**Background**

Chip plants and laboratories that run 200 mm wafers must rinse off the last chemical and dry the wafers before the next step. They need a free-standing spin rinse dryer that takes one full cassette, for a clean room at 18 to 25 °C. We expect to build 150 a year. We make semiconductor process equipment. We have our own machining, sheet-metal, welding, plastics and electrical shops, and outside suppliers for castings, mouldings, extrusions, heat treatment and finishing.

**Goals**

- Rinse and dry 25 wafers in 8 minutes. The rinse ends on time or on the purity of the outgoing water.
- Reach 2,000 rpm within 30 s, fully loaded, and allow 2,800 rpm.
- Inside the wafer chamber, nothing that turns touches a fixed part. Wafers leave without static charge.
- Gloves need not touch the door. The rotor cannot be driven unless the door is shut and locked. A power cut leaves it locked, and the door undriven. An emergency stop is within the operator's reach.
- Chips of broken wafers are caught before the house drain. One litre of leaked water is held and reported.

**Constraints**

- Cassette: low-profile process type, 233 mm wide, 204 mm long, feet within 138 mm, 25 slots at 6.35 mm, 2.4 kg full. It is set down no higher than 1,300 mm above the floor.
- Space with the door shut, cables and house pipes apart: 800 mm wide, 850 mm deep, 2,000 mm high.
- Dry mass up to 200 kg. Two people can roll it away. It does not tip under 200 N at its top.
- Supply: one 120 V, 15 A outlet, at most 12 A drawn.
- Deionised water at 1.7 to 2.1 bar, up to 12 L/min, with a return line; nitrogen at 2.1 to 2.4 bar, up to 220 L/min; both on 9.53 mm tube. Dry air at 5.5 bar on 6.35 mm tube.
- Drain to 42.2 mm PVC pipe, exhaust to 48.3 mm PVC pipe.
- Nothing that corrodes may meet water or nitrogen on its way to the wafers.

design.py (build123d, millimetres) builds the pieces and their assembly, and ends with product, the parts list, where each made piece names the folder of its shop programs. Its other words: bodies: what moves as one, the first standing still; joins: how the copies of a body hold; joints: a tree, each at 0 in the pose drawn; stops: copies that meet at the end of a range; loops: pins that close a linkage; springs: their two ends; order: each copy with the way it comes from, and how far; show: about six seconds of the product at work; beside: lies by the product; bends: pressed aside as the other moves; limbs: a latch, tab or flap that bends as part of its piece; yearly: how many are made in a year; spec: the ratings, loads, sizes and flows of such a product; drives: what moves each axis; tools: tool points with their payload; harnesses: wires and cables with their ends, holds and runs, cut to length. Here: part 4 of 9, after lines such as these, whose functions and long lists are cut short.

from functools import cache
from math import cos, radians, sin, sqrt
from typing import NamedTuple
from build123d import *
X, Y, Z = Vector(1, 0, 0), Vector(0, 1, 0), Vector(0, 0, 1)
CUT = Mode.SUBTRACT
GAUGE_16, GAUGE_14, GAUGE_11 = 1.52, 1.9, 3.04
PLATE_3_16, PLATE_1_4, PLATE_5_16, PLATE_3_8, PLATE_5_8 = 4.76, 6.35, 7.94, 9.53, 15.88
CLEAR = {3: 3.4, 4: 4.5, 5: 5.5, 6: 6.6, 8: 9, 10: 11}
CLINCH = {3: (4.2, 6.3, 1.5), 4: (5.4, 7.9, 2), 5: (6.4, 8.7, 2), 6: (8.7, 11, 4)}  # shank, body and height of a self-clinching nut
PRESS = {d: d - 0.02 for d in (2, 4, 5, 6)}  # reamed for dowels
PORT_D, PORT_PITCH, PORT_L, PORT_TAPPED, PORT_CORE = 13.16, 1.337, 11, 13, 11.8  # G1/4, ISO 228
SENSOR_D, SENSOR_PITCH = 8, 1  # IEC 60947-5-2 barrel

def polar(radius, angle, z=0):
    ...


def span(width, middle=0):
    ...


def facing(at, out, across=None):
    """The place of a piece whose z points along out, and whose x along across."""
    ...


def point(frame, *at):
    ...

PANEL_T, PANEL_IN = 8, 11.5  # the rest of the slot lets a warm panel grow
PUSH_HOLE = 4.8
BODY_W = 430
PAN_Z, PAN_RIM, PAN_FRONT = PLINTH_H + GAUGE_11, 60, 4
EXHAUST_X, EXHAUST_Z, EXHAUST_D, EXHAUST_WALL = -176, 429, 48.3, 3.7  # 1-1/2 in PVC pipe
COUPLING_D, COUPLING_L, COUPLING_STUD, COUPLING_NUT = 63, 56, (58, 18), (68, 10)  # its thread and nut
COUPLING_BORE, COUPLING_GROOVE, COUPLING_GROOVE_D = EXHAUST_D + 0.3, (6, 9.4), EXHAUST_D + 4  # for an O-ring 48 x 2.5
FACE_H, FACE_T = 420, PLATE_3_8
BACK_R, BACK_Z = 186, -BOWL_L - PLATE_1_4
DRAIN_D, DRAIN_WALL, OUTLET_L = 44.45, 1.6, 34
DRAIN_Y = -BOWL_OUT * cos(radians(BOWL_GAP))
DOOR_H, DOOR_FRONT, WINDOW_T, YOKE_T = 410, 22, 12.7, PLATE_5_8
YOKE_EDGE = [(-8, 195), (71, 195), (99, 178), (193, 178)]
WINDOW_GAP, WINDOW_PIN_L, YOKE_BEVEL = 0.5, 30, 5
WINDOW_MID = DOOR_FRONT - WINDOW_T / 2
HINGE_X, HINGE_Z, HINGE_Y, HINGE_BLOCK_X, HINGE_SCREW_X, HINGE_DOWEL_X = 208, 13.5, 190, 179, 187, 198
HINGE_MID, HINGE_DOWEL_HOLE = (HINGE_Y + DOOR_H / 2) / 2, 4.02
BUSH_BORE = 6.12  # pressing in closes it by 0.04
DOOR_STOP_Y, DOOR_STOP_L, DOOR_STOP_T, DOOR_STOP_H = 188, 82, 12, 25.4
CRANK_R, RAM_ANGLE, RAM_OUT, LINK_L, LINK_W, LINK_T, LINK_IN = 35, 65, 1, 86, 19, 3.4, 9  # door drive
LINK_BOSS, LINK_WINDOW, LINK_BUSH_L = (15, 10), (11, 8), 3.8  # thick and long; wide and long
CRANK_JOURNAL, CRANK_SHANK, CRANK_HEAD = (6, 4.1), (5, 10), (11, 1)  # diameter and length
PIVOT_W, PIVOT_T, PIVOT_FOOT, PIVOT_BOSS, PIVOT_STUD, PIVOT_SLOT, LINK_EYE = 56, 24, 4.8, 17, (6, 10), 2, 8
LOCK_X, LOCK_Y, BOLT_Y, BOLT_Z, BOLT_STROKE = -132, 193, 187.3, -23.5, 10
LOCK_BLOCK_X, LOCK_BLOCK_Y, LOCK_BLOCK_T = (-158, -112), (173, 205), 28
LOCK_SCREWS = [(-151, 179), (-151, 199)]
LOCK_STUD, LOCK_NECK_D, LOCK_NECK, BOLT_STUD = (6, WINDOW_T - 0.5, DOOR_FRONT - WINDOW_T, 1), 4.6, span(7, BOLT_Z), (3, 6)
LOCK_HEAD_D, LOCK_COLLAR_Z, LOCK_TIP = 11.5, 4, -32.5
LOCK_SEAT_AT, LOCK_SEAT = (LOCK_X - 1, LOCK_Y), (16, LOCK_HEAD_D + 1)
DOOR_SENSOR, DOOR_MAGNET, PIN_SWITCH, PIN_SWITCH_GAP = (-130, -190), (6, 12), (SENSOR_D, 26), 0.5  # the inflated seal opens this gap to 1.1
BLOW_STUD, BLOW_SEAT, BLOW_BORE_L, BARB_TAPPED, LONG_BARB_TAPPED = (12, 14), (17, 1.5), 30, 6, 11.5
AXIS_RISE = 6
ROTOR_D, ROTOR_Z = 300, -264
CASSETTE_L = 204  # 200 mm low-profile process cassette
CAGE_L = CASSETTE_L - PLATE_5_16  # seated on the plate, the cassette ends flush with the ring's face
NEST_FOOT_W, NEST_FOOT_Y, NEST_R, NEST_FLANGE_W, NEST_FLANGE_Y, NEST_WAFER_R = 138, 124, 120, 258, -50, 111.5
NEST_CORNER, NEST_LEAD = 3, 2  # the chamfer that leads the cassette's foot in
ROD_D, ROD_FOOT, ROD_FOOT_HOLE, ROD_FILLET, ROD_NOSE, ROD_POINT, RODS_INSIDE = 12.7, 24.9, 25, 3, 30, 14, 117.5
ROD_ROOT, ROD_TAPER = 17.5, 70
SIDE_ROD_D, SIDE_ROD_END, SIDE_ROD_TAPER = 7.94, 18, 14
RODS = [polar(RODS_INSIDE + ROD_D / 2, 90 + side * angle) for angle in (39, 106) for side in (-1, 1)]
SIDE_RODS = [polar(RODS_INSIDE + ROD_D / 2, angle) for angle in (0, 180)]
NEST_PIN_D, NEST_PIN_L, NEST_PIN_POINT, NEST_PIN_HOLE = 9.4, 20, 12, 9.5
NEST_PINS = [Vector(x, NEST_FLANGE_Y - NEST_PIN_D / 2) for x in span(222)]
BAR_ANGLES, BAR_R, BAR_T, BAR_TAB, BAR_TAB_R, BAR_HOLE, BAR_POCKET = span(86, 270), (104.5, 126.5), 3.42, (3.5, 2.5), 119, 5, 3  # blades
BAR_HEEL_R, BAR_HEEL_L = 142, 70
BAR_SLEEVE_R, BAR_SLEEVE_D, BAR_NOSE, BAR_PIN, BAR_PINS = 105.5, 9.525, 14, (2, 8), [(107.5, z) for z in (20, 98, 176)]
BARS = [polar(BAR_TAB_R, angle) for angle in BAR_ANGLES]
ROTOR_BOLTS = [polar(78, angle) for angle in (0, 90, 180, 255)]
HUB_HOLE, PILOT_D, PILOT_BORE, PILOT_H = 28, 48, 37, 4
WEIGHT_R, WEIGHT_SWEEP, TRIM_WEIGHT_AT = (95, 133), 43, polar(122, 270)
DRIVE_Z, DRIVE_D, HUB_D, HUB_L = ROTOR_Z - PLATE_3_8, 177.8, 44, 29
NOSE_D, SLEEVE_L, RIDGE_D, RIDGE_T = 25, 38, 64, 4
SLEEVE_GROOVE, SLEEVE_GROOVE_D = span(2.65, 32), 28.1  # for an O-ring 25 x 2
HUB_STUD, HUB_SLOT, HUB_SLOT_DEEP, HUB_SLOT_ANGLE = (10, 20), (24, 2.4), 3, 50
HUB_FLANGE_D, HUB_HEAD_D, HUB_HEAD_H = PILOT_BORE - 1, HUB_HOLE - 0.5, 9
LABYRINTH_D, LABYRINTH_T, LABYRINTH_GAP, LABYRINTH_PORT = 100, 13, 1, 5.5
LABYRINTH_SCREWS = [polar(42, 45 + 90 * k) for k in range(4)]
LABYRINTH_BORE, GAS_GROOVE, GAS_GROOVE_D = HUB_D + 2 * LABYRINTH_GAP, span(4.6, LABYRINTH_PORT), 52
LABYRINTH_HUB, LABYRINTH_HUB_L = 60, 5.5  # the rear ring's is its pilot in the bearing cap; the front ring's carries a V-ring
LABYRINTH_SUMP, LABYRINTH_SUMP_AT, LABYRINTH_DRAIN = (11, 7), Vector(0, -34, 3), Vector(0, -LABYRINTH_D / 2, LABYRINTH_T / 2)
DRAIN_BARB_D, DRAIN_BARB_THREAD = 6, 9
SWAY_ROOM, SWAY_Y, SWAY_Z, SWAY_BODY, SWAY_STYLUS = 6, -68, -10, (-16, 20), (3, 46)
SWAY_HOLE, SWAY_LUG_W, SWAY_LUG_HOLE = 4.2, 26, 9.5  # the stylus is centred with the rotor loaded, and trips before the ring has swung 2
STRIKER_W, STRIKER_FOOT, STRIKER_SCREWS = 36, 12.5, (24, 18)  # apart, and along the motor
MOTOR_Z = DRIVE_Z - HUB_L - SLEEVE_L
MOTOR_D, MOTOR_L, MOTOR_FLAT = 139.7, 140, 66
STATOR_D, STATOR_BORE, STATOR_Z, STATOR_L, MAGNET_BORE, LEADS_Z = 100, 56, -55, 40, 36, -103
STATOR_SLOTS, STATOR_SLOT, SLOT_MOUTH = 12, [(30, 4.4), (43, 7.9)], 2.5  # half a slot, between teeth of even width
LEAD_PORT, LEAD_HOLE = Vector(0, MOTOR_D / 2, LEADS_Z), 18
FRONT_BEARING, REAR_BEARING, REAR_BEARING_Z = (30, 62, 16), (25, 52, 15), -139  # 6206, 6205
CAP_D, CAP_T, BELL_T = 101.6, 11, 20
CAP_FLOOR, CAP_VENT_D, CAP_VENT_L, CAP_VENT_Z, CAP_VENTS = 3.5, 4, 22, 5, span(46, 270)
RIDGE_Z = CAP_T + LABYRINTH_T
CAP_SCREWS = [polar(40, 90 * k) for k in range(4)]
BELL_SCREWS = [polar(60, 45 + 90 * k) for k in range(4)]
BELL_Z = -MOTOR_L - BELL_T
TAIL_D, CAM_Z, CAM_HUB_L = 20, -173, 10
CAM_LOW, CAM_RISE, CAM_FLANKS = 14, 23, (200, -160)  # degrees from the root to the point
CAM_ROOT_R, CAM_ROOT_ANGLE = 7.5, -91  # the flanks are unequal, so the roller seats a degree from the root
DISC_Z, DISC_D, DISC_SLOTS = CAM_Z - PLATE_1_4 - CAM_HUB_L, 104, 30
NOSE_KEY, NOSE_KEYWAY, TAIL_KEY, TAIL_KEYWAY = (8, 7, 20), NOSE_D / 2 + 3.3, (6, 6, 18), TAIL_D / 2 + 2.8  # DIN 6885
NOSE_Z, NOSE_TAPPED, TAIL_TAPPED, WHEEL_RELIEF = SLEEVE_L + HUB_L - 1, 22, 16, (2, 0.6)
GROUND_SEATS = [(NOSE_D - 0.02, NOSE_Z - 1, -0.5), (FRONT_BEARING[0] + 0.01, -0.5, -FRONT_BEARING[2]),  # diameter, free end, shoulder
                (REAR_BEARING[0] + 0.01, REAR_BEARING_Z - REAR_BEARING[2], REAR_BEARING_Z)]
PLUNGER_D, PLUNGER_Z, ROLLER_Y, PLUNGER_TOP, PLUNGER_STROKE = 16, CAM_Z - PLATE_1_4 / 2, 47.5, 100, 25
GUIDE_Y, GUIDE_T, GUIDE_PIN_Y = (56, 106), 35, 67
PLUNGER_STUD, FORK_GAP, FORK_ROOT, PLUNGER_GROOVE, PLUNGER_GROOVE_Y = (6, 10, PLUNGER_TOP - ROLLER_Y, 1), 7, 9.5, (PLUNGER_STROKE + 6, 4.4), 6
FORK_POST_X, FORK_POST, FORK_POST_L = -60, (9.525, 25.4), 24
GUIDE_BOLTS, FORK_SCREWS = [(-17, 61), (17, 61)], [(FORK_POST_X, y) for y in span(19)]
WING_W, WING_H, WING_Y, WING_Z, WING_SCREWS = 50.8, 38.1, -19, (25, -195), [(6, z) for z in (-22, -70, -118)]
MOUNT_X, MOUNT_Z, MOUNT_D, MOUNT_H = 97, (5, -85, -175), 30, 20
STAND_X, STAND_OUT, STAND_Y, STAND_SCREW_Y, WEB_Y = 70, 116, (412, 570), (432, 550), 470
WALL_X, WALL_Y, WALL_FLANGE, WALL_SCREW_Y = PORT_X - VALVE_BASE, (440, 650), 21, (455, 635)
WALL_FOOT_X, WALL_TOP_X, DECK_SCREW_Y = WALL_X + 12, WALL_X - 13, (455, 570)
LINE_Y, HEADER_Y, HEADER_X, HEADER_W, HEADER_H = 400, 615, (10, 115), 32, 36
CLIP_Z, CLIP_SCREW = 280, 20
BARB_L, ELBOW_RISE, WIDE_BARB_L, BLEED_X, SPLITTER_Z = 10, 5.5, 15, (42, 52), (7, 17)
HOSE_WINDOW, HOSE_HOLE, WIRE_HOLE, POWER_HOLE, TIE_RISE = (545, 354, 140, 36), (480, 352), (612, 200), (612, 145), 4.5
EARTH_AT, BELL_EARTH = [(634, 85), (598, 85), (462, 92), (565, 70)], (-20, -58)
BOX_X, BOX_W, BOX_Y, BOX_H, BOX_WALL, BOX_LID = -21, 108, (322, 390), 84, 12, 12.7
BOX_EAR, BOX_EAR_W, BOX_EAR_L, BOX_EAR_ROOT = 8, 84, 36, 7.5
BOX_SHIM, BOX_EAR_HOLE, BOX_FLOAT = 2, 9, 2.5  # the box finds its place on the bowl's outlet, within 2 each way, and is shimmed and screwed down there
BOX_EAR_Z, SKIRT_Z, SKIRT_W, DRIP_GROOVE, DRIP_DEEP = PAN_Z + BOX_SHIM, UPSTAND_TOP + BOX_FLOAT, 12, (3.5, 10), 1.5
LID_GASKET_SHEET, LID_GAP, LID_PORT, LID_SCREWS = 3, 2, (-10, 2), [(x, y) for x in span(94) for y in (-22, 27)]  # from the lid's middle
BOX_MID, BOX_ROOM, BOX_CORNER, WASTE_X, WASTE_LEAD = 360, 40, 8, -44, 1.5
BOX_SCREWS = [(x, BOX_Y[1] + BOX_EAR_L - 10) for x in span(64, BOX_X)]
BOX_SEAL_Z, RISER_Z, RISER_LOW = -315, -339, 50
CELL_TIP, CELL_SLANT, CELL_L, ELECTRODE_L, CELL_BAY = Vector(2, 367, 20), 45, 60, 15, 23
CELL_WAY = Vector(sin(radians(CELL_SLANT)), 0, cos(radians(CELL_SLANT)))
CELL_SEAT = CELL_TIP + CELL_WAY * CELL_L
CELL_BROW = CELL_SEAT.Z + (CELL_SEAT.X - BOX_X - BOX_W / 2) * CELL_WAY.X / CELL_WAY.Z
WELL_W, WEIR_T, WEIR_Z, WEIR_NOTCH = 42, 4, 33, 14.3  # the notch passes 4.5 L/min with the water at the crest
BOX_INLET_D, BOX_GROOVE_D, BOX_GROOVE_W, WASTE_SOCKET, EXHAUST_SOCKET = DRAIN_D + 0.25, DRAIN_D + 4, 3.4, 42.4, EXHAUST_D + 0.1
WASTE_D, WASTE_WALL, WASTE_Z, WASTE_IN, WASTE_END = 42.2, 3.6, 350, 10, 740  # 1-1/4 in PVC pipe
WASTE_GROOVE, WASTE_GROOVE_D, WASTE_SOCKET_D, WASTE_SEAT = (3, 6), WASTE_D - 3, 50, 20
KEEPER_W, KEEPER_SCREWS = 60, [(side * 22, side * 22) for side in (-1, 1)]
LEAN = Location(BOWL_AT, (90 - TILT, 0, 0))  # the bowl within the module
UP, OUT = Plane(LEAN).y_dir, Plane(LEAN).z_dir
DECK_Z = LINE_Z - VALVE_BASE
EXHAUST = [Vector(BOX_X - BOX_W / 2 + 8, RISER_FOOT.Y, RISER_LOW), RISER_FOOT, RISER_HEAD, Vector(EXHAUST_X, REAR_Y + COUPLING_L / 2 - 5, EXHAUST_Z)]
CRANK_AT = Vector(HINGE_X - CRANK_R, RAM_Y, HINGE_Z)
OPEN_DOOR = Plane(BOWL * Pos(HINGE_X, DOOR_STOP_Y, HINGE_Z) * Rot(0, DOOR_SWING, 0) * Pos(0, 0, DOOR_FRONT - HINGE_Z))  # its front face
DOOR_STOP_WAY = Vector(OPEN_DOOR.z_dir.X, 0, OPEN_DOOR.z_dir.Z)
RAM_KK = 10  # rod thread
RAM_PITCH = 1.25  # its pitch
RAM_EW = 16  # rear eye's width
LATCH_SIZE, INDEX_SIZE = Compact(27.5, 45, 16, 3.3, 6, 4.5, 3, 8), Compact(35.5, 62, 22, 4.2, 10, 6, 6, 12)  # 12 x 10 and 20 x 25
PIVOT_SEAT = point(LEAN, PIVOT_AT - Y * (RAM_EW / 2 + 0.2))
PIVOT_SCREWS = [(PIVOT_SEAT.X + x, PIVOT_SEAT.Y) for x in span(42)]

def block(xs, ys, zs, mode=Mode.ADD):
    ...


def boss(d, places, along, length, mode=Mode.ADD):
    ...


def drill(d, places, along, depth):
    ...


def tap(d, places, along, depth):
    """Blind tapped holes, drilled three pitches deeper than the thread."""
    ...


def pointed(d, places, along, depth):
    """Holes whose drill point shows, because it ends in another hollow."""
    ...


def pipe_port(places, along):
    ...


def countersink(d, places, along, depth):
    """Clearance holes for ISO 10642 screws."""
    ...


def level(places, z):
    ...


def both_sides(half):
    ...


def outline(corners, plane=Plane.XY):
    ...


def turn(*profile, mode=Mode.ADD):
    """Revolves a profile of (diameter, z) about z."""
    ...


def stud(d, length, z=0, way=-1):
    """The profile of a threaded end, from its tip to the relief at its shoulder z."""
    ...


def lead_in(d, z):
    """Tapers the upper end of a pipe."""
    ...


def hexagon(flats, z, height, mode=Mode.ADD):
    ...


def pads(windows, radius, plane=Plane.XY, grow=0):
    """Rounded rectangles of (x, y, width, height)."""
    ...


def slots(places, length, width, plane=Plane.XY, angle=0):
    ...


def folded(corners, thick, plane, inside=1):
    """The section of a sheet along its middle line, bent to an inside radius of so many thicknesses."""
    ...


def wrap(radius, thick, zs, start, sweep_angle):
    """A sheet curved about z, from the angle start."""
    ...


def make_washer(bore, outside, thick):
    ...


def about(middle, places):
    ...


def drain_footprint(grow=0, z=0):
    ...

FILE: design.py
def make_drain_barb():
    with BuildPart() as barb:
        turn((0, -DRAIN_BARB_THREAD), (DRAIN_BARB_D, -DRAIN_BARB_THREAD), (DRAIN_BARB_D, 0), (4.3, 0), (4.3, 7), (4.9, 7), (4, BARB_L), (0, BARB_L))
        hexagon(8, 0, 3)
        drill(3.2, [Z * BARB_L], -Z, BARB_L + DRAIN_BARB_THREAD)
    return barb.part


def make_tie_mount():
    """The bundle lies along x."""
    with BuildPart() as mount:
        extrude(pads([(0, 0, 19, 19)], 2), 1.5)
        block(span(9), span(7), (1.5, TIE_RISE))
        block(span(5), span(7), (1.5, 3.3), CUT)
    return mount.part


def make_stud_mount():
    with BuildPart() as mount:
        add(make_tie_mount())
        boss(3, [(0, 0, 0)], -Z, 4.5)
    return mount.part

def make_push_mount():
    with BuildPart() as mount:
        add(make_tie_mount())
        turn((0, 0), (PUSH_HOLE - 0.1, 0), (PUSH_HOLE - 0.1, -PANEL_T), (PUSH_HOLE + 0.8, -PANEL_T), (3, -PANEL_T - 4), (0, -PANEL_T - 4))
        block(span(1.6), span(8), (0, -PANEL_T - 4), CUT)
    return mount.part


def make_door_sensor():
    with BuildPart() as sensor:
        turn((0, -32), (8, -32), (8, 1), (6.5, 1), (6.5, 8), (5.5, 8.5), (0, 8.5))
    return sensor.part


# ================================================================ door
def window_pins():
    return [(Vector(0, DOOR_H / 2, WINDOW_MID), Y), (Vector(0, -DOOR_H / 2, WINDOW_MID), -Y), (Vector(BODY_W / 2, 0, WINDOW_MID), X)]


def make_window():
    edge = [(x - WINDOW_GAP, y - WINDOW_GAP) for x, y in YOKE_EDGE]
    with BuildPart() as window:
        extrude(outline(both_sides([(-BODY_W / 2, DOOR_H / 2), (edge[0][0], DOOR_H / 2), *edge]), Plane.XY.offset(DOOR_FRONT)), WINDOW_T, dir=-Z)
        uprights = window.edges().filter_by(Axis.Z).group_by(Axis.X)
        fillet(uprights[0] + uprights[-1] + uprights[1].sort_by(Axis.Y)[1:3], 4)  # the inside corners at the yoke's tips
        for at, way in window_pins():
            drill(5.1, [at], -way, WINDOW_PIN_L + 0.2)
        drill(LOCK_STUD[0], [(LOCK_X, LOCK_Y, DOOR_FRONT - WINDOW_T)], Z, WINDOW_T)
        drill(DOOR_MAGNET[0], [(*DOOR_SENSOR, DOOR_FRONT)], -Z, WINDOW_T)
    return window.part


def make_yoke():
    notch, rear = HINGE_BLOCK_X - 2, DOOR_FRONT - YOKE_T
    half = [*YOKE_EDGE[::-1], (YOKE_EDGE[0][0], DOOR_H / 2), (notch, DOOR_H / 2), (notch, HINGE_Y - 1.1), (BODY_W / 2, HINGE_Y - 1.1)]
    with BuildPart() as yoke:
        extrude(outline(both_sides(half), Plane.XY.offset(rear)), YOKE_T, dir=Z)
        chamfer(yoke.edges().filter_by(Axis.Y).group_by(Axis.X)[-1].sort_by(Axis.Z)[0], YOKE_BEVEL)
        uprights = yoke.edges().filter_by(Axis.Z)
        fillet(uprights.filter_by_position(Axis.X, *span(1, YOKE_EDGE[-1][0])) + uprights.group_by(Axis.X)[0].sort_by(Axis.Y)[1:3], 4)
        for at, way in window_pins():
            drill(5, [at], -way, WINDOW_PIN_L)
        for side in (-1, 1):
            drill(PRESS[6], [(HINGE_X, side * HINGE_Y, HINGE_Z)], Y * -side, 17)
        drill(PRESS[5], [(CRANK_AT.X, -DOOR_H / 2, HINGE_Z)], Y, 12)
    return yoke.part


def make_hinge_block():
    high = DOOR_H / 2 - HINGE_Y
    with BuildPart() as hinge:
        block((HINGE_BLOCK_X, BODY_W / 2), span(high), (0, DOOR_FRONT))
        drill(8, [(HINGE_X, -high / 2, HINGE_Z)], Y, high)
        drill(CLEAR[5], [(HINGE_SCREW_X, 0, 0)], Z, DOOR_FRONT)
        drill(9.5, [(HINGE_SCREW_X, 0, DOOR_FRONT)], -Z, 5.5)
        drill(HINGE_DOWEL_HOLE, [(HINGE_DOWEL_X, 0, 0)], Z, 7)
    return hinge.part


def make_hinge_bush():
    with BuildPart() as bush:
        turn((BUSH_BORE, -1), (12, -1), (12, 0), (8.04, 0), (8.04, 13), (7.5, 14), (BUSH_BORE, 14))
    return bush.part


def make_door_stop():
    """Behind the surround panel; the yoke meets it 3 degrees before the cylinder's stroke ends."""
    rake = DOOR_STOP_T * OPEN_DOOR.z_dir.Y / DOOR_STOP_WAY.length
    with BuildPart() as stop:
        extrude(outline([(0, 0), (DOOR_STOP_L, 0), (DOOR_STOP_L, DOOR_STOP_T), (-rake, DOOR_STOP_T)]), DOOR_STOP_H / 2, both=True)
    return stop.part


def make_door_link():
    """A spade end in line with the cylinder's axis z, the crank pin at the origin."""
    (thick, length), (wide, clear) = LINK_BOSS, LINK_WINDOW
    with BuildPart() as link:
        block(span(LINK_W), span(LINK_T), (-LINK_L, 8))
        fillet(link.edges().filter_by(Axis.Y).group_by(Axis.Z)[-1], 8)
        block(span(LINK_W), span(thick), (-LINK_L, length - LINK_L))
        extrude(pads([(0, length - LINK_L + clear / 2, wide, clear)], 2, Plane.XZ), LINK_T, both=True, mode=CUT)  # the tap runs out here
        drill(LINK_EYE, [Y * LINK_T / 2], -Y, LINK_T)
        drill(RAM_KK, [(0, 0, -LINK_L)], Z, length + 2 * RAM_PITCH)
    return link.part


def make_crank_pin():
    """Pressed into the yoke up to its journal; its head keeps the link on."""
    (journal, low), (shank, top), (head, thick) = CRANK_JOURNAL, CRANK_SHANK, CRANK_HEAD
    with BuildPart() as pin:
        turn((0, -low - thick), (head, -low - thick), (head, -low), (journal, -low), (journal, 0), (shank, 0), (shank, top - 1), (shank - 0.6, top), (0, top))
    return pin.part


def make_link_bush():
    with BuildPart() as bush:
        turn((BUSH_BORE, 0), (LINK_EYE - 0.5, 0), (LINK_EYE + 0.04, 0.5), (LINK_EYE + 0.04, LINK_BUSH_L), (BUSH_BORE, LINK_BUSH_L))
    return bush.part


def make_pivot_block():
    floor = PAN_Z - PIVOT_SEAT.Z
    with BuildPart() as pivot:
        boss(PIVOT_BOSS, [Z * floor], Z, PIVOT_BOSS)
        split(bisect_by=Plane((0, 0, 0), z_dir=UP), keep=Keep.BOTTOM)
        extrude(pads([(0, 0, PIVOT_W, PIVOT_T)], 3, Plane.XY.offset(floor)), PIVOT_FOOT)
        drill(6, [(0, 0, 0)], -UP, PIVOT_BOSS)
        drill(6, [(x - PIVOT_SEAT.X, 0, floor) for x, _ in PIVOT_SCREWS], Z, PIVOT_FOOT)
    return pivot.part


def make_pivot_pin():
    shoulder = RAM_EW + 0.4
    with BuildPart() as pin:
        turn(*stud(*PIVOT_STUD), (7.95, 0), (7.95, shoulder), (12.7, shoulder), (12.7, shoulder + 4), (0, shoulder + 4))
        block(span(14), span(1.6), (shoulder + 4 - PIVOT_SLOT, shoulder + 4), CUT)
    return pin.part


def make_lock_pin():
    """The head reaches over the bolt's crown, so a pull does not wedge it aside; the tip stops the door in the lock block."""
    seat, (low, high) = DOOR_FRONT - WINDOW_T, LOCK_NECK
    with BuildPart() as pin:
        turn(*stud(*LOCK_STUD), (9.5, seat), (9.5, LOCK_COLLAR_Z), (8, LOCK_COLLAR_Z), (8, high), (LOCK_NECK_D, high), (LOCK_NECK_D, low),
             (LOCK_HEAD_D, low), (LOCK_HEAD_D, low - 2.5), (9, LOCK_TIP), (0, LOCK_TIP))
        drill(3, [(-LOCK_HEAD_D / 2, 0, -FACE_T / 2)], X, LOCK_HEAD_D)
    return pin.part


def lock_cylinder_screws():
    return [(BOLT_Y + side * LATCH_SIZE.holes_apart / 2, BOLT_Z + side * LATCH_SIZE.holes_apart / 2) for side in (-1, 1)]


def make_lock_block():
    with BuildPart() as lock:
        block(LOCK_BLOCK_X, LOCK_BLOCK_Y, (-FACE_T, -FACE_T - LOCK_BLOCK_T))
        extrude(slots([LOCK_SEAT_AT], *LOCK_SEAT), LOCK_TIP, mode=CUT)
        drill(6.1, [(LOCK_BLOCK_X[1], BOLT_Y, BOLT_Z)], -X, 32)
        drill(CLEAR[4], level(LOCK_SCREWS, -FACE_T), -Z, LOCK_BLOCK_T)
        drill(PIN_SWITCH[0], [(LOCK_X, LOCK_Y, -FACE_T)], -Z, LOCK_BLOCK_T)
        tap(3, [(LOCK_BLOCK_X[1], y, z) for y, z in lock_cylinder_screws()], -X, 7)
    return lock.part


def make_lock_bolt():
    with BuildPart() as bolt:
        turn(*stud(*BOLT_STUD), (6, 0), (6, 8), (4.5, 9.5), (0, 9.5))
    return bolt.part


# ================================================================ rotor
def make_rotor_ring():
    """The opening takes a 200 mm low-profile process cassette, whose foot the wide side of the ring balances."""
    with BuildPart() as ring:
        with BuildSketch(mode=Mode.PRIVATE) as nest:
            Circle(NEST_R)
            with Locations((0, NEST_FLANGE_Y)):
                Rectangle(ROTOR_D, ROTOR_D, align=(Align.CENTER, Align.MAX), mode=CUT)
                RectangleRounded(NEST_FLANGE_W, 6.5, 3, align=(Align.CENTER, Align.MIN))
                Rectangle(2 * abs(RODS[-1].X), RODS[-1].Y - NEST_FLANGE_Y, align=(Align.CENTER, Align.MIN))
            Circle(NEST_WAFER_R)
            RectangleRounded(NEST_FOOT_W, NEST_FOOT_Y, NEST_CORNER, align=(Align.CENTER, Align.MIN))
        with BuildSketch():
            Circle(ROTOR_D / 2)
            add(nest.sketch, mode=CUT)
        extrude(amount=PLATE_5_16)
        extrude(pads([(0, NEST_FOOT_Y / 2, NEST_FOOT_W, NEST_FOOT_Y)], NEST_CORNER, Plane.XY.offset(PLATE_5_16), NEST_LEAD), -NEST_LEAD, taper=45, mode=CUT)
        drill(ROD_D + 0.1, RODS + SIDE_RODS, Z, PLATE_5_16)
        drill(BAR_HOLE, BARS, Z, BAR_POCKET)
        drill(6, [(0, 136)], Z, PLATE_5_16)
    return ring.part


def make_rotor_plate():
    floor = PILOT_H + 0.5 - PLATE_3_8
    with BuildPart() as plate:
        turn((HUB_HOLE, 0), (ROTOR_D, 0), (ROTOR_D, -PLATE_3_8), (PILOT_D, -PLATE_3_8), (PILOT_D, floor), (HUB_HOLE, floor))
        drill(ROD_FOOT_HOLE, RODS, -Z, PLATE_3_8)
        drill(ROD_D + 0.1, SIDE_RODS, -Z, PLATE_3_8)
        drill(NEST_PIN_HOLE, NEST_PINS, -Z, PLATE_3_8)
        drill(BAR_HOLE, BARS, -Z, BAR_POCKET)
        countersink(6, ROTOR_BOLTS, -Z, PLATE_3_8)
        drill(6, [TRIM_WEIGHT_AT], -Z, PLATE_3_8)
    return plate.part


def make_counterweight():
    """Behind the plate, it balances a full cassette in the rear plane as the ring does in front, 38 kg mm in all."""
    with BuildPart() as weight:
        wrap(WEIGHT_R[0], WEIGHT_R[1] - WEIGHT_R[0], (0, -PLATE_1_4), 270 - WEIGHT_SWEEP / 2, WEIGHT_SWEEP)
        fillet(weight.edges().filter_by(Axis.Z), 5)
        drill(CLEAR[6], [TRIM_WEIGHT_AT], -Z, PLATE_1_4)
    return weight.part


def make_guide_rod():
    """Its point leads the cassette in and its tapered root centres it. Loaded, at 3200 rpm: 330 MPa in the shank, 110 at the weld round its foot."""
    tip = CASSETTE_L + ROD_NOSE
    with BuildPart() as rod:
        turn((0, -PLATE_3_8), (ROD_FOOT, -PLATE_3_8), (ROD_FOOT, 0), (ROD_ROOT, 0), (ROD_D, ROD_TAPER), (ROD_D, tip - ROD_POINT), (4, tip), (0, tip))
        fillet(rod.edges().filter_by(GeomType.CIRCLE).group_by(Axis.Z)[1].sort_by(SortBy.RADIUS)[0], ROD_FILLET)
    return rod.part


def make_nest_pin():
    """Holds the cassette's flange at the plate as the ring's slot does in front, so that it cannot drop on the wafers."""
    with BuildPart() as pin:
        turn((0, -PLATE_3_8), (NEST_PIN_D, -PLATE_3_8), (NEST_PIN_D, NEST_PIN_L - NEST_PIN_POINT), (3, NEST_PIN_L), (0, NEST_PIN_L))
    return pin.part


def side_rod_waist():
    thin = SIDE_ROD_END + SIDE_ROD_TAPER
    return [(ROD_D, SIDE_ROD_END), (SIDE_ROD_D, thin), (SIDE_ROD_D, CAGE_L - thin), (ROD_D, CAGE_L - SIDE_ROD_END)]


def make_side_rod():
    """Light in the middle, and thick where it is welded."""
    top = CASSETTE_L
    with BuildPart() as rod:
        turn((0, -PLATE_3_8), (ROD_D, -PLATE_3_8), *side_rod_waist(), (ROD_D, top), (0, top))
    return rod.part


def bar_pins(y):
    return [Vector(x, y, z) for x, z in BAR_PINS]


def make_wafer_bar():
    """A blade on edge to the spin, widest where it is bent most, located by a tab at each end for welding."""
    inner, outer = BAR_R
    with BuildPart() as bar:
        extrude(outline([(inner, 0), (BAR_HEEL_R, 0), (outer, BAR_HEEL_L), (outer, CAGE_L), (inner, CAGE_L)], Plane.XZ), BAR_T / 2, both=True)
        block(span(BAR_TAB[0], BAR_TAB_R), span(BAR_T), (-BAR_TAB[1], CAGE_L + BAR_TAB[1]))
        drill(PRESS[BAR_PIN[0]], bar_pins(-BAR_T / 2), Y, BAR_T)
    return bar.part


def make_bar_sleeve():
    """A slotted rod, pinned over the blade's edge; its nose stands ahead of the ring and leads the wafers in."""
    mouth = CASSETTE_L
    with BuildPart() as sleeve:
        turn((0, 0), (BAR_SLEEVE_D, 0), (BAR_SLEEVE_D, mouth), (4, mouth + BAR_NOSE), (0, mouth + BAR_NOSE))
        extrude(slots([(0, 0)], CAGE_L + 2 * BAR_T, BAR_T + 0.1, Plane((BAR_R[0] - BAR_SLEEVE_R, 0, CAGE_L / 2), Z, X)), BAR_SLEEVE_D, mode=CUT)
        drill(BAR_PIN[0] + 0.1, [at - X * BAR_SLEEVE_R for at in bar_pins(-BAR_SLEEVE_D / 2)], Y, BAR_SLEEVE_D)
    return sleeve.part


# ================================================================ spindle and motor
def make_drive_plate():
    with BuildPart() as plate:
        turn((NOSE_D, 0), (PILOT_BORE, 0), (PILOT_BORE, PILOT_H), (PILOT_D - 1.5, PILOT_H), (PILOT_D - 0.02, PILOT_H - 0.75), (PILOT_D - 0.02, 0),
             (DRIVE_D, 0), (DRIVE_D, -PLATE_3_8), (HUB_D, -PLATE_3_8), (HUB_D, -HUB_L), (NOSE_D + 1, -HUB_L), (NOSE_D, 0.5 - HUB_L))
        block(span(NOSE_KEY[0]), (0, NOSE_KEYWAY), (0, -HUB_L), CUT)
        drill(6, ROTOR_BOLTS, -Z, PLATE_3_8)
    return plate.part


def make_hub_screw():
    with BuildPart() as screw:
        turn(*stud(*HUB_STUD), (HUB_FLANGE_D, 0), (HUB_FLANGE_D, PILOT_H), (HUB_HEAD_D, PILOT_H), (HUB_HEAD_D, HUB_HEAD_H - 1), (HUB_HEAD_D - 2, HUB_HEAD_H), (0, HUB_HEAD_H))
        extrude(slots([(0, 0)], *HUB_SLOT, Plane.XY.offset(HUB_HEAD_H), HUB_SLOT_ANGLE), -HUB_SLOT_DEEP, mode=CUT)
    return screw.part


def make_seal_sleeve():
    (rear, front), (near, far) = span(RIDGE_T, RIDGE_Z), SLEEVE_GROOVE
    with BuildPart() as sleeve:
        turn((NOSE_D, 0), (38, 0), (38, 2), (HUB_D, 2), (HUB_D, rear), (RIDGE_D, rear), (RIDGE_D, front), (HUB_D, front), (HUB_D, SLEEVE_L), (NOSE_D, SLEEVE_L))
        turn((NOSE_D, near), (SLEEVE_GROOVE_D, near), (SLEEVE_GROOVE_D, far), (NOSE_D, far), mode=CUT)
    return sleeve.part


@cache
def make_labyrinth_ring():
    """The pair rides on the motor, so its gap holds however the rubber mounts give."""
    bore, room, step, hub = LABYRINTH_BORE, RIDGE_D + 3, LABYRINTH_T - RIDGE_T / 2 - LABYRINTH_GAP, LABYRINTH_HUB - 0.1
    (near, far), port = GAS_GROOVE, [(0, LABYRINTH_D / 2, LABYRINTH_PORT)]
    with BuildPart() as ring:
        turn((bore, -LABYRINTH_HUB_L), (hub - 1, -LABYRINTH_HUB_L), (hub, 0.5 - LABYRINTH_HUB_L), (hub, 0), (LABYRINTH_D, 0), (LABYRINTH_D, LABYRINTH_T),
             (room, LABYRINTH_T), (room, step), (bore, step), (bore, far), (GAS_GROOVE_D, far), (GAS_GROOVE_D, near), (bore, near))
        drill(CLEAR[5], LABYRINTH_SCREWS, Z, LABYRINTH_T)
        drill(4.2, port, -Y, (LABYRINTH_D - bore) / 2)
        drill(5, port, -Y, LONG_BARB_TAPPED)
    return ring.part


def make_labyrinth_drain_ring():
    """The rear, lower ring: what the ridge slings off runs into its sump, and down a hose to the drain box."""
    with BuildPart() as ring:
        add(make_labyrinth_ring())
        extrude(slots([(0, 0)], *LABYRINTH_SUMP, Plane(LABYRINTH_SUMP_AT), 90), LABYRINTH_T, mode=CUT)
        drill(DRAIN_BARB_D, [LABYRINTH_DRAIN], Y, LABYRINTH_SUMP_AT.Y - LABYRINTH_DRAIN.Y)
    return ring.part


def make_v_ring():
    """As fitted, 9 wide when free. It does not turn: its lip lies on the bowl's back and follows the motor's sway."""
    bore, rim, lip = LABYRINTH_HUB - 0.5, LABYRINTH_HUB + 10, BACK_Z - MOTOR_Z - RIDGE_Z - LABYRINTH_T + 0.2
    with BuildPart() as ring:
        turn((bore, 0), (rim - 3, 0), (rim, 4.5), (bore + 3, 4.5), (rim, lip - 1), (rim, lip), (rim - 2, lip), (bore, LABYRINTH_HUB_L))
    return ring.part


def key_seats():
    """Place, width, height and length of the nose key and the tail key."""
    return [(facing((0, NOSE_D / 2 - 4, SLEEVE_L + 11), Y, Z), *NOSE_KEY), (facing((0, TAIL_D / 2 - 3.5, CAM_Z - 10), Y, Z), *TAIL_KEY)]


def make_shaft():
    tail, (relief, under), (nose, front, (rear_d, rear_end, _)) = DISC_Z - GAUGE_11 - 3, WHEEL_RELIEF, GROUND_SEATS
    steps = [nose, front, (37, front[2], -32), (42, -32, STATOR_Z), (MAGNET_BORE - 0.04, STATOR_Z, STATOR_Z - STATOR_L - 1), (31, STATOR_Z - STATOR_L - 1, REAR_BEARING_Z),
             (rear_d, REAR_BEARING_Z, rear_end), (24, rear_end, CAM_Z), (TAIL_D - 0.02, CAM_Z, tail + 0.5)]
    with BuildPart() as shaft:
        turn((0, NOSE_Z), (NOSE_D - 2, NOSE_Z), *[(d, z) for d, *zs in steps for z in zs], (TAIL_D - 1, tail), (0, tail))
        for d, free, shoulder in GROUND_SEATS:
            edge = shoulder + (relief if free > shoulder else -relief)
            turn((d - under, shoulder), (d, shoulder), (d, edge), (d - under, edge), mode=CUT)
        tap(10, [(0, 0, NOSE_Z)], -Z, NOSE_TAPPED)
        tap(8, [(0, 0, tail)], Z, TAIL_TAPPED)
        for seat, wide, high, length in key_seats():
            extrude(slots([(0, 0)], length, wide, Plane(seat)), high, mode=CUT)
    return shaft.part


def make_motor_housing():
    _, seat, wide = FRONT_BEARING
    with BuildPart() as housing:
        turn((seat + 1, 0), (MOTOR_D - 2, 0), (MOTOR_D, -1), (MOTOR_D, -MOTOR_L), (STATOR_D + 2, -MOTOR_L), (STATOR_D + 0.04, 1 - MOTOR_L), (STATOR_D + 0.04, STATOR_Z),
             (95, STATOR_Z), (95, -30), (55, -30), (55, -wide), (seat, -wide), (seat, -0.5))
        for side in (-1, 1):
            block((side * MOTOR_FLAT, side * MOTOR_D), span(MOTOR_D), (0, -MOTOR_L), CUT)
            tap(6, [(side * MOTOR_FLAT, y, z) for y, z in WING_SCREWS], X * -side, 11.5)
        tap(5, CAP_SCREWS, -Z, 10)
        tap(6, level(BELL_SCREWS, -MOTOR_L), Z, 12)
        drill(LEAD_HOLE, [LEAD_PORT], -Y, 22)
    return housing.part


def make_lead_bush():
    bore, rim, grip = LEAD_HOLE - 4, LEAD_HOLE + 5, LEAD_HOLE + 0.3
    with BuildPart() as bush:
        turn((bore, -20), (LEAD_HOLE - 1, -20), (grip, -18), (grip, 0), (rim, 0), (rim, 2), (bore + 2, 2), (bore, 1))
    return bush.part


def make_bearing_cap():
    """Purge gas, and any water with it, leaves by the two vents ahead of the bearing."""
    with BuildPart() as cap:
        turn((55, 0), (CAP_D, 0), (CAP_D, CAP_T), (LABYRINTH_HUB, CAP_T), (LABYRINTH_HUB, CAP_FLOOR), (HUB_D + 1, CAP_FLOOR), (HUB_D + 1, 1), (55, 1))
        countersink(5, level(CAP_SCREWS, CAP_T), -Z, CAP_T)
        drill(5, LABYRINTH_SCREWS, Z, CAP_T)
        for angle in CAP_VENTS:
            pointed(CAP_VENT_D, [polar(CAP_D / 2, angle, CAP_VENT_Z)], polar(-1, angle), CAP_VENT_L)
    return cap.part


def make_end_bell():
    floor = REAR_BEARING_Z - REAR_BEARING[2] - 1 + MOTOR_L
    with BuildPart() as bell:
        turn((REAR_BEARING[1] + 0.02, 6), (STATOR_D - 1, 6), (STATOR_D - 0.06, 5), (STATOR_D - 0.06, 0), (MOTOR_D, 0), (MOTOR_D, -BELL_T), (36, -BELL_T), (36, floor), (REAR_BEARING[1] + 0.02, floor))
        for side in (-1, 1):
            block((side * (MOTOR_FLAT - 0.5), side * MOTOR_D), span(MOTOR_D), (0, -BELL_T), CUT)
        drill(CLEAR[6], BELL_SCREWS, -Z, BELL_T)
        tap(5, level(GUIDE_BOLTS, -BELL_T), Z, 12)
        tap(3, level(FORK_SCREWS, -BELL_T), Z, 10)
        tap(4, [(*BELL_EARTH, -BELL_T)], Z, 9)
    return bell.part


def stator_slots(liner=0):
    slot = outline(both_sides(STATOR_SLOT))
    with BuildSketch() as sketch:
        with PolarLocations(0, STATOR_SLOTS):
            add(slot)
        fillet(sketch.vertices(), 1.5)
        if liner:
            offset(amount=-liner)
    return sketch.sketch


def make_stator():
    with BuildPart() as stator:
        with BuildSketch():
            Circle(STATOR_D / 2)
            Circle(STATOR_BORE / 2, mode=CUT)
            add(stator_slots(), mode=CUT)
            with PolarLocations(STATOR_BORE / 2, STATOR_SLOTS):
                Rectangle(6, SLOT_MOUTH, mode=CUT)
        extrude(amount=STATOR_L, dir=-Z)
    return stator.part


def make_windings():
    with BuildPart() as windings:
        extrude(stator_slots(0.25), STATOR_L, dir=-Z)
        for z, way in ((0, 1), (-STATOR_L, -1)):
            turn((59, z), (90, z), (90, z + 10 * way), (84, z + 14 * way), (65, z + 14 * way), (59, z + 10 * way))
    return windings.part


def tail_bore(zs, play=0):
    drill(TAIL_D + play, [(0, 0, zs[0])], -Z, zs[0] - zs[1])
    block(span(TAIL_KEY[0] + play), (0, TAIL_KEYWAY), zs, CUT)


def make_index_cam():
    """A heart cam. The roller seats between its flanks when the cassette is upright; its point lies about 20 degrees from where the empty rotor hangs."""
    with BuildPart() as cam:
        with BuildSketch() as track:
            with BuildLine():
                for flank in CAM_FLANKS:
                    spiral = [polar(CAM_LOW + CAM_RISE * k / 6, CAM_ROOT_ANGLE + flank * k / 6) for k in range(7)]
                    for k in (0, 2, 4):
                        ThreePointArc(*spiral[k:k + 3])
            make_face()
            fillet(track.vertices().sort_by_distance((0, 0, 0))[0], CAM_ROOT_R)
        extrude(amount=PLATE_1_4, dir=-Z)
        boss(28.5, [(0, 0, -PLATE_1_4)], -Z, CAM_HUB_L)
        tail_bore((0, -PLATE_1_4 - CAM_HUB_L))
    return cam.part


def make_tacho_disc():
    with BuildPart() as disc:
        with BuildSketch():
            Circle(DISC_D / 2)
            with PolarLocations(DISC_D / 2 - 4.5, DISC_SLOTS):
                Circle(2, mode=CUT)
            with Locations(*[polar(29.5, 100 + angle) for angle in (-58, 0, 58)]):  # these balance the cam
                Circle(13, mode=CUT)
        extrude(amount=-GAUGE_11)
        tail_bore((0, -GAUGE_11), 0.2)
    return disc.part


def make_tail_cap():
    with BuildPart() as cap:
        turn((TAIL_D + 0.1, 0), (28.5, 0), (28.5, -8), (CLEAR[8], -8), (CLEAR[8], -4), (TAIL_D + 0.1, -4))
    return cap.part


def index_cylinder_screws():
    return [(side * INDEX_SIZE.holes_apart / 2, PLUNGER_Z + side * INDEX_SIZE.holes_apart / 2) for side in (-1, 1)]


def make_plunger_guide():
    with BuildPart() as guide:
        block(span(50), GUIDE_Y, (0, -GUIDE_T))
        drill(PLUNGER_D, [(0, GUIDE_Y[0], PLUNGER_Z - BELL_Z)], Y, GUIDE_Y[1] - GUIDE_Y[0])
        drill(CLEAR[5], GUIDE_BOLTS, -Z, GUIDE_T)
        drill(4, [(0, GUIDE_PIN_Y, -GUIDE_T)], Z, 15)
        tap(4, [(x, GUIDE_Y[1], z - BELL_Z) for x, z in index_cylinder_screws()], -Y, 10)
    return guide.part


def make_plunger():
    """Along z from the roller's pin, which lies along y."""
    d, top = PLUNGER_D - 0.08, PLUNGER_TOP - ROLLER_Y
    with BuildPart() as plunger:
        turn(*stud(*PLUNGER_STUD), (d, top), (d, -4.5), (d - 2, -5.5), (0, -5.5))
        block(span(PLUNGER_D), span(FORK_GAP), (-6, FORK_ROOT), CUT)
        drill(PRESS[5], [(0, -PLUNGER_D / 2, 0)], Y, PLUNGER_D)
        extrude(slots([(0, 0)], *PLUNGER_GROOVE, Plane((0, PLUNGER_GROOVE_Y, GUIDE_PIN_Y - ROLLER_Y + PLUNGER_STROKE / 2), Z, Y)), 3, mode=CUT)
    return plunger.part


def make_fork_post():
    with BuildPart() as post:
        block(span(FORK_POST[0], FORK_POST_X), span(FORK_POST[1]), (0, -FORK_POST_L))
        drill(CLEAR[3], FORK_SCREWS, -Z, FORK_POST_L)
    return post.part


def make_fork_sensor():
    with BuildPart() as fork:
        block((-64, -56), span(26), (0, -3))
        block((-65, -44), span(7), (0, -14))
        block((-54, -44), span(7), (-4.4, -9.4), CUT)
        drill(3.2, FORK_SCREWS, -Z, 3)
    return fork.part


def striker_screws(rise=0):
    return [Vector(x, WING_Y + PLATE_1_4 + rise, STRIKER_SCREWS[1]) for x in span(STRIKER_SCREWS[0], -MOUNT_X)]


def wing(side):
    with BuildPart() as angle:
        block((side * MOTOR_FLAT, side * (MOTOR_FLAT + PLATE_1_4)), (WING_Y, WING_Y + WING_H), WING_Z)
        block((side * MOTOR_FLAT, side * (MOTOR_FLAT + WING_W)), (WING_Y, WING_Y + PLATE_1_4), WING_Z)
        drill(CLEAR[6], [(side * MOTOR_FLAT, y, z) for y, z in WING_SCREWS], X * side, PLATE_1_4)
        drill(CLEAR[8], [(side * MOUNT_X, WING_Y, z) for z in MOUNT_Z], Y, PLATE_1_4)
        if side < 0:
            drill(4, striker_screws(), -Y, PLATE_1_4)
    return angle.part


def make_right_wing():
    return wing(1)


def make_left_wing():
    return wing(-1)


@cache
def make_right_stand():
    t = PLATE_3_16
    motor = LEAN * Pos(0, AXIS_RISE, MOTOR_Z)
    web, top, floor = STAND_X + t / 2, WING_Y - MOUNT_H - t / 2, PAN_Z + t / 2
    front, rear = (point(motor, 0, top - 12, z) for z in WING_Z)
    with BuildPart() as stand:
        extrude(outline([(STAND_Y[0], floor + 12), (STAND_Y[1], floor + 12), (rear.Y, rear.Z), (front.Y, front.Z), (STAND_Y[0], 105)], Plane.YZ.offset(STAND_X)), t, dir=X)
        extrude(folded([(web, top - 12), (web, top), (STAND_OUT, top)], t, Plane(motor).offset(WING_Z[1])), WING_Z[0] - WING_Z[1], dir=OUT)
        extrude(folded([(web, floor + 12), (web, floor), (STAND_OUT, floor)], t, Plane.XZ.offset(-STAND_Y[0])), STAND_Y[1] - STAND_Y[0], dir=Y)
        drill(CLEAR[8], [point(motor, MOUNT_X, top - t, z) for z in MOUNT_Z], UP, 2 * t)
        drill(CLEAR[8], [(MOUNT_X, y, PAN_Z) for y in STAND_SCREW_Y], Z, t)
    return stand.part


def make_left_stand():
    with BuildPart() as stand:
        mirror(make_right_stand(), Plane.YZ)
    return stand.part


def make_stand_web():
    with BuildPart() as web:
        block(span(2 * STAND_X), span(90), (0, PLATE_3_16))
        drill(40, [(0, 0, 0)], Z, PLATE_3_16)
    return web.part

def make_sway_switch():
    """Its stylus lies along the motor's axis, so the striker meets it in bounce and pitch as in yaw and roll."""
    (tail, nose), (stylus, tip) = SWAY_BODY, SWAY_STYLUS
    with BuildPart() as switch:
        turn((0, tail), (SENSOR_D, tail), (SENSOR_D, nose), (stylus, nose + 3), (stylus, tip), (0, tip))
    return switch.part


def make_sway_lug():
    with BuildPart() as lug:
        block(span(SWAY_LUG_W), (-SWAY_LUG_W / 2, WING_Y - MOUNT_H - PLATE_3_16 - SWAY_Y), (-PLATE_3_16, 0))
        fillet(lug.edges().filter_by(Axis.Z).group_by(Axis.Y)[0], 6)
        drill(SWAY_LUG_HOLE, [(0, 0, 0)], -Z, PLATE_3_16)
    return lug.part


def make_sway_striker():
    top, front = WING_Y + PLATE_1_4 + GAUGE_14 / 2, WING_Z[0] + 1.5 * GAUGE_14
    with BuildPart() as striker:
        extrude(folded([(top, WING_Z[0] - STRIKER_FOOT), (top, front), (SWAY_Y - 10, front)], GAUGE_14, Plane.YZ.offset(-MOUNT_X)), STRIKER_W / 2, both=True)
        fillet(striker.edges().filter_by(Axis.Z).group_by(Axis.Y)[0], 8)
        drill(CLEAR[4], striker_screws(), Y, GAUGE_14)
        drill(SWAY_HOLE, [(-MOUNT_X, SWAY_Y, WING_Z[0])], Z, 2 * GAUGE_14)
    return striker.part


def make_mount():
    """440 N/mm along it, 85 across, loss factor 0.2. The spindle's criticals lie from 800 to 1750 rpm, which the drive runs through without dwelling, and above 3500."""
    with BuildPart() as mount:
        turn((0, -20), (8, -20), (8, 0), (MOUNT_D, 0), (MOUNT_D, 2), (MOUNT_D - 2, 4), (MOUNT_D - 2, MOUNT_H - 4), (MOUNT_D, MOUNT_H - 2), (MOUNT_D, MOUNT_H), (8, MOUNT_H), (8, MOUNT_H - 8), (0, MOUNT_H - 8))
    return mount.part


# ================================================================ drain and exhaust
def drain_rooms():
    """Middle, width and floor of the room above the weir, of the cell's well and of the waste side."""
    left, right = BOX_X - BOX_W / 2 + BOX_WALL, -WELL_W / 2 - WEIR_T
    return (BOX_X, BOX_W - 2 * BOX_WALL, WEIR_Z), (0, WELL_W, BOX_WALL), ((left + right) / 2, right - left, BOX_WALL)


def make_drain_box():
    """All rinse water passes the cell's well. A weir keeps it full during the rinse; a notch down to the floor sweeps chips on to the trap and empties it afterwards.
    The skirt sheds what runs down the walls into the drip tray. The cell draws out aslant, clear of the motor."""
    waste, side, slope = (WASTE_X, BOX_MID), BOX_X + BOX_W / 2, CELL_WAY.X / CELL_WAY.Z
    with BuildPart() as box:
        extrude(drain_footprint(), BOX_H)
        extrude(outline([(side, BOX_H), (side, CELL_BROW), (side + BOX_H / slope, CELL_BROW - BOX_H), (side + BOX_H / slope, BOX_H)], Plane.XZ), BOX_Y[1], dir=Y, mode=CUT)
        extrude(pads([(BOX_X, BOX_Y[1], BOX_EAR_W, 2 * BOX_EAR_L)], 4, Plane.XY.offset(BOX_EAR_Z)), BOX_EAR)
        fillet(box.edges().filter_by(Axis.Z).filter_by_position(Axis.Y, BOX_Y[1] - 0.1, BOX_Y[1] + 0.1).filter_by_position(Axis.Z, *span(0.1, BOX_EAR_Z + BOX_EAR / 2)), BOX_EAR_ROOT)
        extrude(drain_footprint(SKIRT_W, SKIRT_Z), BOX_EAR_Z - SKIRT_Z)
        extrude(drain_footprint(DRIP_GROOVE[1], SKIRT_Z), DRIP_DEEP, mode=CUT)
        extrude(drain_footprint(DRIP_GROOVE[0], SKIRT_Z), DRIP_DEEP)
        for x, wide, floor in drain_rooms():
            extrude(pads([(x, BOX_MID, wide, BOX_ROOM)], BOX_CORNER, Plane.XY.offset(floor)), BOX_H, mode=CUT)
        block((WASTE_X, 0), span(WEIR_NOTCH, BOX_MID), (BOX_WALL, WEIR_Z), CUT)
        pipe_port([CELL_SEAT], -CELL_WAY)
        drill(PORT_CORE, [CELL_SEAT], -CELL_WAY, CELL_L - ELECTRODE_L)
        drill(BOX_INLET_D, [point(LEAN, 0, DRAIN_Y, BACK_Z)], -OUT, OUTLET_L + 2)
        drill(BOX_GROOVE_D, [point(LEAN, 0, DRAIN_Y, BOX_SEAL_Z + BOX_GROOVE_W / 2)], -OUT, BOX_GROOVE_W)
        drill(WASTE_SOCKET, [waste], Z, WASTE_IN + 0.5)
        chamfer(box.faces().sort_by(Axis.Z)[0].inner_wires()[0].edges(), WASTE_LEAD)
        drill(WASTE_D - 2 * WASTE_WALL, [waste], Z, BOX_WALL)
        drill(EXHAUST_SOCKET, [EXHAUST[0]], -X, BOX_WALL)
        drill(EXHAUST_D - 2 * EXHAUST_WALL, [EXHAUST[0]], X, BOX_WALL)
        drill(BOX_EAR_HOLE, level(BOX_SCREWS, BOX_EAR_Z), Z, BOX_EAR)
        tap(5, about(waste, KEEPER_SCREWS), Z, 14.5)
        tap(4, level(about((BOX_X, sum(BOX_Y) / 2), LID_SCREWS), BOX_H), -Z, 12)
    return box.part


def lid_blank(thick):
    extrude(pads([(0, 0, BOX_W, BOX_Y[1] - BOX_Y[0])], 4), thick)
    drill(CLEAR[4], LID_SCREWS, Z, thick)


def make_drain_lid():
    with BuildPart() as lid:
        lid_blank(BOX_LID)
        drill(DRAIN_BARB_D, [LID_PORT], Z, BOX_LID)
    return lid.part


def make_drain_lid_gasket():
    """Closed-cell EPDM, before it is squeezed."""
    with BuildPart() as gasket:
        lid_blank(LID_GASKET_SHEET)
        extrude(pads([(0, BOX_MID - sum(BOX_Y) / 2, BOX_W - 2 * BOX_WALL, BOX_ROOM)], BOX_CORNER), LID_GASKET_SHEET, mode=CUT)
    return gasket.part


def make_box_shim():
    with BuildPart() as shim:
        add(make_washer(CLEAR[5], 19, BOX_SHIM))
        block(span(CLEAR[5]), (-10, 0), (0, BOX_SHIM), CUT)
    return shim.part


def make_spigot_keeper():
    """A fork under the drain box; it stands in the spigot's neck and carries down pipe and trap."""
    with BuildPart() as keeper:
        extrude(pads([(0, 0, KEEPER_W, KEEPER_W)], 5), -GAUGE_11)
        extrude(slots([polar(KEEPER_W / 2, 135)], KEEPER_W + WASTE_GROOVE_D + 0.3, WASTE_GROOVE_D + 0.3, angle=135), -GAUGE_11, mode=CUT)
        fillet(keeper.edges().filter_by(Axis.Z).sort_by_distance(polar(KEEPER_W, 135))[:2], 2)
        drill(CLEAR[5], KEEPER_SCREWS, -Z, GAUGE_11)
    return keeper.part


def make_resistivity_cell():
    with BuildPart() as cell:
        turn((0, -CELL_L), (10, -CELL_L), (10, -PORT_L), (PORT_D, -PORT_L), (PORT_D, 0), (16, 0), (16, 40), (0, 40))
        hexagon(19, 0, 8)
        turn((4, -CELL_L), (8, -CELL_L), (8, ELECTRODE_L - CELL_L), (4, ELECTRODE_L - CELL_L), mode=CUT)  # coaxial electrodes, 0.07 a cm
        for way in (Y, -Y):
            drill(4, [way * 5 + Z * (ELECTRODE_L - CELL_L - 2.5)], -way, 2.5)
    return cell.part


def exhaust_place(leg):
    return facing(EXHAUST[leg], EXHAUST[leg + 1] - EXHAUST[leg], X if leg else UP)


def exhaust_pipe(leg):
    """One leg of the exhaust, mitred toward its neighbours."""
    corners = [Plane(exhaust_place(leg)).to_local_coords(at) for at in EXHAUST]
    ways = [(b - a).normalized() for a, b in zip(corners, corners[1:])]
    end = corners[leg + 1]
    with BuildPart() as pipe:
        turn((EXHAUST_D - 2 * EXHAUST_WALL, -EXHAUST_D), (EXHAUST_D, -EXHAUST_D), (EXHAUST_D, end.Z + EXHAUST_D), (EXHAUST_D - 2 * EXHAUST_WALL, end.Z + EXHAUST_D))
        split(bisect_by=Plane((0, 0, 0), z_dir=ways[max(leg - 1, 0)] + Z), keep=Keep.TOP)
        split(bisect_by=Plane(end, z_dir=ways[min(leg + 1, 2)] + Z), keep=Keep.BOTTOM)
    return pipe.part


def make_exhaust_branch():
    return exhaust_pipe(0)


def make_exhaust_riser():
    return exhaust_pipe(1)


def make_exhaust_outlet():
    with BuildPart() as outlet:
        add(exhaust_pipe(2))
        lead_in(EXHAUST_D, (EXHAUST[3] - EXHAUST[2]).length)
    return outlet.part


def make_exhaust_coupling():
    """A bulkhead socket for 1-1/2 in pipe; it slides off the outlet with the rear panel."""
    (near, far), spigot = span(2, COUPLING_L / 2), -COUPLING_STUD[1]
    with BuildPart() as coupling:
        turn((COUPLING_BORE + 2, spigot), *stud(*COUPLING_STUD)[1:], (COUPLING_D, 0), (COUPLING_D, COUPLING_L - 1), (COUPLING_D - 2, COUPLING_L), (EXHAUST_SOCKET + 2, COUPLING_L),
             (EXHAUST_SOCKET, COUPLING_L - 1), (EXHAUST_SOCKET, far), (42, far), (42, near), (COUPLING_BORE, near), (COUPLING_BORE, spigot + 1))
        drill(COUPLING_GROOVE_D, [Z * COUPLING_GROOVE[0]], Z, COUPLING_GROOVE[1] - COUPLING_GROOVE[0])
    return coupling.part


# ================================================================ valves, heater and tubes
def wall_blank(side):
    x, floor, top = side * (WALL_X - GAUGE_14 / 2), PAN_Z + GAUGE_14 / 2, DECK_Z - 1.5 * GAUGE_14
    corners = [(side * (WALL_X + WALL_FLANGE), floor), (x, floor), (x, top), (side * (WALL_X - WALL_FLANGE), top)]
    extrude(folded(corners, GAUGE_14, Plane.XZ.offset(-WALL_Y[0])), WALL_Y[1] - WALL_Y[0], dir=Y)
    drill(CLEAR[5], [(side * WALL_FOOT_X, y, PAN_Z) for y in WALL_SCREW_Y], Z, GAUGE_14)
    drill(CLINCH[4][0], [(side * WALL_TOP_X, y, DECK_Z) for y in DECK_SCREW_Y], -Z, 2 * GAUGE_14)


def clip_screws():
    return [Vector(WALL_X, y, CLIP_Z) for y in span(2 * CLIP_SCREW, HEADER_Y)]
